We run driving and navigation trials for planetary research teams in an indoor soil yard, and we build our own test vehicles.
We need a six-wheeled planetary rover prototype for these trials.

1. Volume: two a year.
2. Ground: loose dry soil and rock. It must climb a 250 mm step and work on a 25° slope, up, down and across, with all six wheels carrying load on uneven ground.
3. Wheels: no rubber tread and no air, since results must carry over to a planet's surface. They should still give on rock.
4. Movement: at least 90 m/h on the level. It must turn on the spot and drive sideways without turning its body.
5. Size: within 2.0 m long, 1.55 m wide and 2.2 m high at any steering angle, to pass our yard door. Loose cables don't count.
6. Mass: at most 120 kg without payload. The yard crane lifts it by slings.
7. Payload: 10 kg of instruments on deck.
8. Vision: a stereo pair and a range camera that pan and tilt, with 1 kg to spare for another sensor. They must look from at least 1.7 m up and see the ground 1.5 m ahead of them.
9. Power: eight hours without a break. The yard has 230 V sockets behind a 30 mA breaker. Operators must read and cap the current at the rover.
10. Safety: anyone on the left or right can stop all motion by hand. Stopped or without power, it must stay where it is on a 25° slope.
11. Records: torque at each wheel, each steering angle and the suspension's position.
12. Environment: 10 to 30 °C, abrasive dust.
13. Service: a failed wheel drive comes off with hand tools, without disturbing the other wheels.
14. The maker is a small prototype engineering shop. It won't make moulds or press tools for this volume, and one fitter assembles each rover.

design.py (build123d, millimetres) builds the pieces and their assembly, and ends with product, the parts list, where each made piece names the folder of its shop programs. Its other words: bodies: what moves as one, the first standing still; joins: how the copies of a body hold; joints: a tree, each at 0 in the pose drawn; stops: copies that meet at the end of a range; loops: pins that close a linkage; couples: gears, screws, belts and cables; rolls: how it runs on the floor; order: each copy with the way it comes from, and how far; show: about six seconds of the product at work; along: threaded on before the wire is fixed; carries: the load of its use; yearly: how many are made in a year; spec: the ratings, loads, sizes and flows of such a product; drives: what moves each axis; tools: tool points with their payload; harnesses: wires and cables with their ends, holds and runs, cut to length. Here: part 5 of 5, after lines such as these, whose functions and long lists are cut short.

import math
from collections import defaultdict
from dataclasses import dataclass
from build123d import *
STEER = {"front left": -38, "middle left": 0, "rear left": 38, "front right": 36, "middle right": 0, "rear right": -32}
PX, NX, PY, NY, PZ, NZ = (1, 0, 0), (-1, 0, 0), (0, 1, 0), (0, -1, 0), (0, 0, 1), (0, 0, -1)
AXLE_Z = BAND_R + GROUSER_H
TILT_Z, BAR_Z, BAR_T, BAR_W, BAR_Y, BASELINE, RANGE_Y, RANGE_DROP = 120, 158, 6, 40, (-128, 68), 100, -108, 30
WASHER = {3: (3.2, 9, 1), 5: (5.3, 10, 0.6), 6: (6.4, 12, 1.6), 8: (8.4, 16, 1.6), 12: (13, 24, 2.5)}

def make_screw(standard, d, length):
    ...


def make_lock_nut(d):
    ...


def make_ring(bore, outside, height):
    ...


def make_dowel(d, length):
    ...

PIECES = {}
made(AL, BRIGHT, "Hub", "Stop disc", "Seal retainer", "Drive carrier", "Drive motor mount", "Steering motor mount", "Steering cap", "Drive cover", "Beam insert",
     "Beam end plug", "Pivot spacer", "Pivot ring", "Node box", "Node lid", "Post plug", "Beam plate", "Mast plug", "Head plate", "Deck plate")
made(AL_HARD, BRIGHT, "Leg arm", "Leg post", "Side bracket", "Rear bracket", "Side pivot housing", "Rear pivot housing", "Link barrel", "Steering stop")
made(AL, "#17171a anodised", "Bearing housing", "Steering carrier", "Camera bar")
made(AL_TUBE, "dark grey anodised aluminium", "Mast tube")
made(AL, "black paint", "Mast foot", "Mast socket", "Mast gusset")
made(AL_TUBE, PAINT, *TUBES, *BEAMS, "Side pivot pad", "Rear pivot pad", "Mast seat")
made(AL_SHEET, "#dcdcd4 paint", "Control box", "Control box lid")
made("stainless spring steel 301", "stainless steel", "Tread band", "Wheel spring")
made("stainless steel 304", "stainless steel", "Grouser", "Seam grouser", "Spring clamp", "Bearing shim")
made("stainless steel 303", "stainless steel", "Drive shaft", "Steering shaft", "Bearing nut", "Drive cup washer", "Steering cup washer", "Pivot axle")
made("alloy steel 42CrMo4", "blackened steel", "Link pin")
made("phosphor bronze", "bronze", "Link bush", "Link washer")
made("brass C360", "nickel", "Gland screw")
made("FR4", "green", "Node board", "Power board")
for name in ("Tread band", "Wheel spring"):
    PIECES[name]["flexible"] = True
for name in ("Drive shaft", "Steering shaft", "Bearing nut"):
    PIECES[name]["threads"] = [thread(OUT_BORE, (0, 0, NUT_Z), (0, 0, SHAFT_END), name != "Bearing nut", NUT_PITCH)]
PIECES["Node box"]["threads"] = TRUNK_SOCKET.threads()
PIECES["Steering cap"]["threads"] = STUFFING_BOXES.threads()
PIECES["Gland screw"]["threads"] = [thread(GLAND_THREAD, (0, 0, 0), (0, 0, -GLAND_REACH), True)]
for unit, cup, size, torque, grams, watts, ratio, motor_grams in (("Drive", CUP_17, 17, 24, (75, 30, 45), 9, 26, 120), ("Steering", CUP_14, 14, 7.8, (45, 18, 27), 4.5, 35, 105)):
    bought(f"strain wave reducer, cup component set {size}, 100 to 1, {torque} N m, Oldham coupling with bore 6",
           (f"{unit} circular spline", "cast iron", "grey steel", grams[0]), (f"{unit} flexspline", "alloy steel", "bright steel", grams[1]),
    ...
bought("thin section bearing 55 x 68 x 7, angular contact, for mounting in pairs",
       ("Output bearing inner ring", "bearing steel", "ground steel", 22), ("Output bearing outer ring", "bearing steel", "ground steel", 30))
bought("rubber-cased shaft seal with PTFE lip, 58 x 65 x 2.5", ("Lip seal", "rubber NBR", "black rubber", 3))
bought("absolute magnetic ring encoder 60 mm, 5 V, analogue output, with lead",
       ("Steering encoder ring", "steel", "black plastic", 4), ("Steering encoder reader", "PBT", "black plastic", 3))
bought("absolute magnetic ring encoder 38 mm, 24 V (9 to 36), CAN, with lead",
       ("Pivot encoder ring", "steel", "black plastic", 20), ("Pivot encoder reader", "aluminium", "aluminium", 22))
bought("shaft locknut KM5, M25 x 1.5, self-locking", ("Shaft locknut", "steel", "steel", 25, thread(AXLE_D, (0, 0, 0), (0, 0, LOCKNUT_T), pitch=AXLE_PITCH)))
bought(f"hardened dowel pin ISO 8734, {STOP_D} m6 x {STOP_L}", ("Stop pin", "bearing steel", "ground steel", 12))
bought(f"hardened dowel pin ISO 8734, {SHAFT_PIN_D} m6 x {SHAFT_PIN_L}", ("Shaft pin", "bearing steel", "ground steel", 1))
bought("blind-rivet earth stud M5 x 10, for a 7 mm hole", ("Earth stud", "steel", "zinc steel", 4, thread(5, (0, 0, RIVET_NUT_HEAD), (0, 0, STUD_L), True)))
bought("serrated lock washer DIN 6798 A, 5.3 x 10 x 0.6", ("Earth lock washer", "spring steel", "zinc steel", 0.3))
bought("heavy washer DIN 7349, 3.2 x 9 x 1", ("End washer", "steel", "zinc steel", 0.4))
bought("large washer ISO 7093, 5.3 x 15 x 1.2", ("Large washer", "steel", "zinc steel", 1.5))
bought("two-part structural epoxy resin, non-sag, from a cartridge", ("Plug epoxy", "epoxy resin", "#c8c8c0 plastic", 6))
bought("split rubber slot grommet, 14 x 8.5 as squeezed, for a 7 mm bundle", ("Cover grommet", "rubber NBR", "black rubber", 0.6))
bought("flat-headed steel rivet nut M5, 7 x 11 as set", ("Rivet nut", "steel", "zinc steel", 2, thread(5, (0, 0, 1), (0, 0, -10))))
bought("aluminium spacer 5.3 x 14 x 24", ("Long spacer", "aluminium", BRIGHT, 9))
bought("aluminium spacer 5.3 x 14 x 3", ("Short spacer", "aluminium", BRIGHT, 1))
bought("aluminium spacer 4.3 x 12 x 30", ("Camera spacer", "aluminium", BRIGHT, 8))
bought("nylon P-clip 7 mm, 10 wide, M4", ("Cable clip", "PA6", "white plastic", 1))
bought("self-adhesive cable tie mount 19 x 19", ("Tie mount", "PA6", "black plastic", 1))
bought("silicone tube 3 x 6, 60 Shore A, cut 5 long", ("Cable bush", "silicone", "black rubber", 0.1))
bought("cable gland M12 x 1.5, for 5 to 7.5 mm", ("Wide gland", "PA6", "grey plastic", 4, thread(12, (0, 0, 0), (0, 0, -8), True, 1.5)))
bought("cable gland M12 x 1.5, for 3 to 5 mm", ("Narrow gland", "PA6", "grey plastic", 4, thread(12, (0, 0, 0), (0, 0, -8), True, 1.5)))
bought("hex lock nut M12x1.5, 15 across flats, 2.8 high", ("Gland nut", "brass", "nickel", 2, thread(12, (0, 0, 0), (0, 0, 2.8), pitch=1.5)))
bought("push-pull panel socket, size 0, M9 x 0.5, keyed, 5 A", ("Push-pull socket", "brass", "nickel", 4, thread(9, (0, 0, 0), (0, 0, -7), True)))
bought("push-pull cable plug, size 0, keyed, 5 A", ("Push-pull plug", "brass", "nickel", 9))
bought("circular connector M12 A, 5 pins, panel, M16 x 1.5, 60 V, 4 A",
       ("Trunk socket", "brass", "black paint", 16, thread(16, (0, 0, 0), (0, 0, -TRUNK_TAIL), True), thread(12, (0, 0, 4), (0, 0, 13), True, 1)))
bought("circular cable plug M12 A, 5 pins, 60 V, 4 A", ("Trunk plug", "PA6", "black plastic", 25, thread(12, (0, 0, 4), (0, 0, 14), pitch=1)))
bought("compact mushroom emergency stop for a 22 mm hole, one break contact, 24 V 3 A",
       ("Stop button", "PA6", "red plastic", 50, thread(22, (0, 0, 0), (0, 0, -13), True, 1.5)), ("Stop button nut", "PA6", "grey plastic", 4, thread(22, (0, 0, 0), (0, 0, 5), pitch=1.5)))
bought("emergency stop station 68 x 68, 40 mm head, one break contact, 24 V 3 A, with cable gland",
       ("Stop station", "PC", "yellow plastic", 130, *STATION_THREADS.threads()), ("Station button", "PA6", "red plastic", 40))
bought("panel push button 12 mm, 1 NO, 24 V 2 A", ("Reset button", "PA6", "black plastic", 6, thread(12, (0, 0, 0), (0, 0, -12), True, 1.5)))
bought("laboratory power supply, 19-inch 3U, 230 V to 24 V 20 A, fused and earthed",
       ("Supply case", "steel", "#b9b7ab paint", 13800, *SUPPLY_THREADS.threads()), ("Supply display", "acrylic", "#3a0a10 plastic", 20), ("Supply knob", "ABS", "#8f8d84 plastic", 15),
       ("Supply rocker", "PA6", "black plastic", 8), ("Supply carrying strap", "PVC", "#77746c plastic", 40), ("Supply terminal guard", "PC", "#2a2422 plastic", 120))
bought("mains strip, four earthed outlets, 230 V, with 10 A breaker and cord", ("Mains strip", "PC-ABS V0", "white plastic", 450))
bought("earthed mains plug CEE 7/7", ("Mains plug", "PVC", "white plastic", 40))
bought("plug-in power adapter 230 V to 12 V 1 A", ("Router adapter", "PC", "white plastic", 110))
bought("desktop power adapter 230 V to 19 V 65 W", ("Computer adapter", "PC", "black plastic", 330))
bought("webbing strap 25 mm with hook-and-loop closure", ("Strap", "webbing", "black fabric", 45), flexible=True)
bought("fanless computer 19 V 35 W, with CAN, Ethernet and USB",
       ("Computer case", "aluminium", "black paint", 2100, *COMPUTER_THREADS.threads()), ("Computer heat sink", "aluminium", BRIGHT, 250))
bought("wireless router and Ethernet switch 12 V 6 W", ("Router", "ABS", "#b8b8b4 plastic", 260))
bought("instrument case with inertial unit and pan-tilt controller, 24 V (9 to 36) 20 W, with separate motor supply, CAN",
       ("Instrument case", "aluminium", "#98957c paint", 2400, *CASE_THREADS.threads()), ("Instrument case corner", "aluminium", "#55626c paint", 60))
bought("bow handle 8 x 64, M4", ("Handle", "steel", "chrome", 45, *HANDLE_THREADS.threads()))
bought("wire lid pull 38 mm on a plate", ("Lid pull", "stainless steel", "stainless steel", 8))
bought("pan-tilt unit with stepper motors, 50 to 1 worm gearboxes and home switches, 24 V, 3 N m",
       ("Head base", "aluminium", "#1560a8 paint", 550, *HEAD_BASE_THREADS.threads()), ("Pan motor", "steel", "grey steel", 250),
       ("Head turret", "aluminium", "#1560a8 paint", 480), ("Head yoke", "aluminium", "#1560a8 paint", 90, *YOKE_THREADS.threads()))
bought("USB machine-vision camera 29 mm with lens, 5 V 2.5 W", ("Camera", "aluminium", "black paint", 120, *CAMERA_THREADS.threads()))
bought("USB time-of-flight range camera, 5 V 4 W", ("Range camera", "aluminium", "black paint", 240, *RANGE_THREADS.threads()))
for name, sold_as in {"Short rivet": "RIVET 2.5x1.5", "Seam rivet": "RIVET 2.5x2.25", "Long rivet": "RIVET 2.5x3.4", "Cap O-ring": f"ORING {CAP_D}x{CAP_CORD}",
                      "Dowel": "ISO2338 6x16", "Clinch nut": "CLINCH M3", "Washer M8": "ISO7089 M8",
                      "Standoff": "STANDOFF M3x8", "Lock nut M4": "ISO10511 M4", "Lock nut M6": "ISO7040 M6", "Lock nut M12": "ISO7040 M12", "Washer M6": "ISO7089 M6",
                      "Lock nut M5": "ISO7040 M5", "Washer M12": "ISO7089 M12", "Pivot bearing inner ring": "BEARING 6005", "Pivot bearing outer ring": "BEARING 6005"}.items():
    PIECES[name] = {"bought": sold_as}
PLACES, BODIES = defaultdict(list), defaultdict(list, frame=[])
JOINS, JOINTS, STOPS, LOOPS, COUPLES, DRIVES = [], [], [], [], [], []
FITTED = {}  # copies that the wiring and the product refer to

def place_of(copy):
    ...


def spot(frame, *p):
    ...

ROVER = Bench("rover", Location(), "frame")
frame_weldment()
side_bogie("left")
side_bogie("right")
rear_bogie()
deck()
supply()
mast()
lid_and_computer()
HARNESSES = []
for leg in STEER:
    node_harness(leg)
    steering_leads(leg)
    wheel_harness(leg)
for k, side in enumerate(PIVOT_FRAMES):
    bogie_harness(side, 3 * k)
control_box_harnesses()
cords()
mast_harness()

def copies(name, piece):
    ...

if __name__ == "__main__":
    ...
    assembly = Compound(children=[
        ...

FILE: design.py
        *copies("Cap screw M2x6", make_screw("ISO4762", 2, 6)),  # Cap screw M2x6
        *copies("Cap screw M3x10", make_screw("ISO4762", 3, 10)),  # Cap screw M3x10
        *copies("Cap screw M3x12", make_screw("ISO4762", 3, 12)),  # Cap screw M3x12
        *copies("Cap screw M3x16", make_screw("ISO4762", 3, 16)),  # Cap screw M3x16
        *copies("Cap screw M3x30", make_screw("ISO4762", 3, 30)),  # Cap screw M3x30
        *copies("Cap screw M3x35", make_screw("ISO4762", 3, 35)),  # Cap screw M3x35
        *copies("Cap screw M3x40", make_screw("ISO4762", 3, 40)),  # Cap screw M3x40
        *copies("Cap screw M3x6", make_screw("ISO4762", 3, 6)),  # Cap screw M3x6
        *copies("Cap screw M3x8", make_screw("ISO4762", 3, 8)),  # Cap screw M3x8
        *copies("Cap screw M4x12", make_screw("ISO4762", 4, 12)),  # Cap screw M4x12
        *copies("Cap screw M4x16", make_screw("ISO4762", 4, 16)),  # Cap screw M4x16
        *copies("Cap screw M4x20", make_screw("ISO4762", 4, 20)),  # Cap screw M4x20
        *copies("Cap screw M4x40", make_screw("ISO4762", 4, 40)),  # Cap screw M4x40
        *copies("Cap screw M5x12", make_screw("ISO4762", 5, 12)),  # Cap screw M5x12
        *copies("Cap screw M5x16", make_screw("ISO4762", 5, 16)),  # Cap screw M5x16
        *copies("Cap screw M5x60", make_screw("ISO4762", 5, 60)),  # Cap screw M5x60
        *copies("Cap screw M5x80", make_screw("ISO4762", 5, 80)),  # Cap screw M5x80
        *copies("Cap screw M6x14", make_screw("ISO4762", 6, 14)),  # Cap screw M6x14
        *copies("Cap screw M6x16", make_screw("ISO4762", 6, 16)),  # Cap screw M6x16
        *copies("Cap screw M6x55", make_screw("ISO4762", 6, 55)),  # Cap screw M6x55
        *copies("Cap screw M6x65", make_screw("ISO4762", 6, 65)),  # Cap screw M6x65
        *copies("Cap screw M8x25", make_screw("ISO4762", 8, 25)),  # Cap screw M8x25
        *copies("Countersunk screw M3x8", make_screw("ISO10642", 3, 8)),  # Countersunk screw M3x8
        *copies("Countersunk screw M5x16", make_screw("ISO10642", 5, 16)),  # Countersunk screw M5x16
        *copies("Dowel", make_dowel(6, 16)),  # Dowel
        *copies("Lock nut M12", make_lock_nut(12)),  # Lock nut M12
        *copies("Lock nut M4", make_lock_nut(4)),  # Lock nut M4
        *copies("Lock nut M5", make_lock_nut(5)),  # Lock nut M5
        *copies("Lock nut M6", make_lock_nut(6)),  # Lock nut M6
        *copies("Set screw M3x4", make_screw("ISO4026", 3, 4)),  # Set screw M3x4
        *copies("Washer M12", make_ring(*WASHER[12])),  # Washer M12
        *copies("Washer M6", make_ring(*WASHER[6])),  # Washer M6
        *copies("Washer M8", make_ring(*WASHER[8])),  # Washer M8
    ])

STRAIGHT = {f"{leg} steering": -angle for leg, angle in STEER.items()}
CRAB = {f"{leg} steering": 60 - angle for leg, angle in STEER.items()}
RUN = 600
CORNER_WHEELS = {f"{leg} drive": round(math.degrees(RUN / AXLE_Z)) for leg in STEER if STEER[leg]}

product = {
    "name": "Six-wheeled triple-bogie planetary rover breadboard",
    "yearly": 2,
    "pieces": PIECES,
    "bodies": dict(BODIES),
    "joins": JOINS,
    "joints": JOINTS,
    "stops": STOPS,
    "loops": LOOPS,
    "couples": COUPLES,
    "drives": DRIVES,
    "rolls": {"along": NX, "wheels": [[f"{leg} drive", *FITTED[leg, "tread"]] for leg in STEER if not STEER[leg]]},
    "tools": [{"on": "Camera bar-1", "at": spot(place_of("Camera bar-1"), 0, 0, BAR_T), "payload_kg": 1}],
    "carries": [{"on": [FITTED["deck"]], "newtons": 100}],
    "harnesses": HARNESSES,
    "order": ROVER.steps,
    "show": [{"move": {"pan": -90, "tilt": 45}, "seconds": 1},
             {"move": {**STRAIGHT, "pan": 0, "tilt": -15}, "seconds": 1.2},
             {"move": {"roll": RUN, **CORNER_WHEELS}, "seconds": 2.5},
             {"move": {**CRAB, "pan": 75, "tilt": 10}, "seconds": 1.5}],
    "spec": {"grams": 90000,
             "volts": 24,
             "loads": [{"joint": drive["joint"], "newton_metres": drive["peak"]} for drive in DRIVES if drive["joint"].startswith("rear left")]},
}
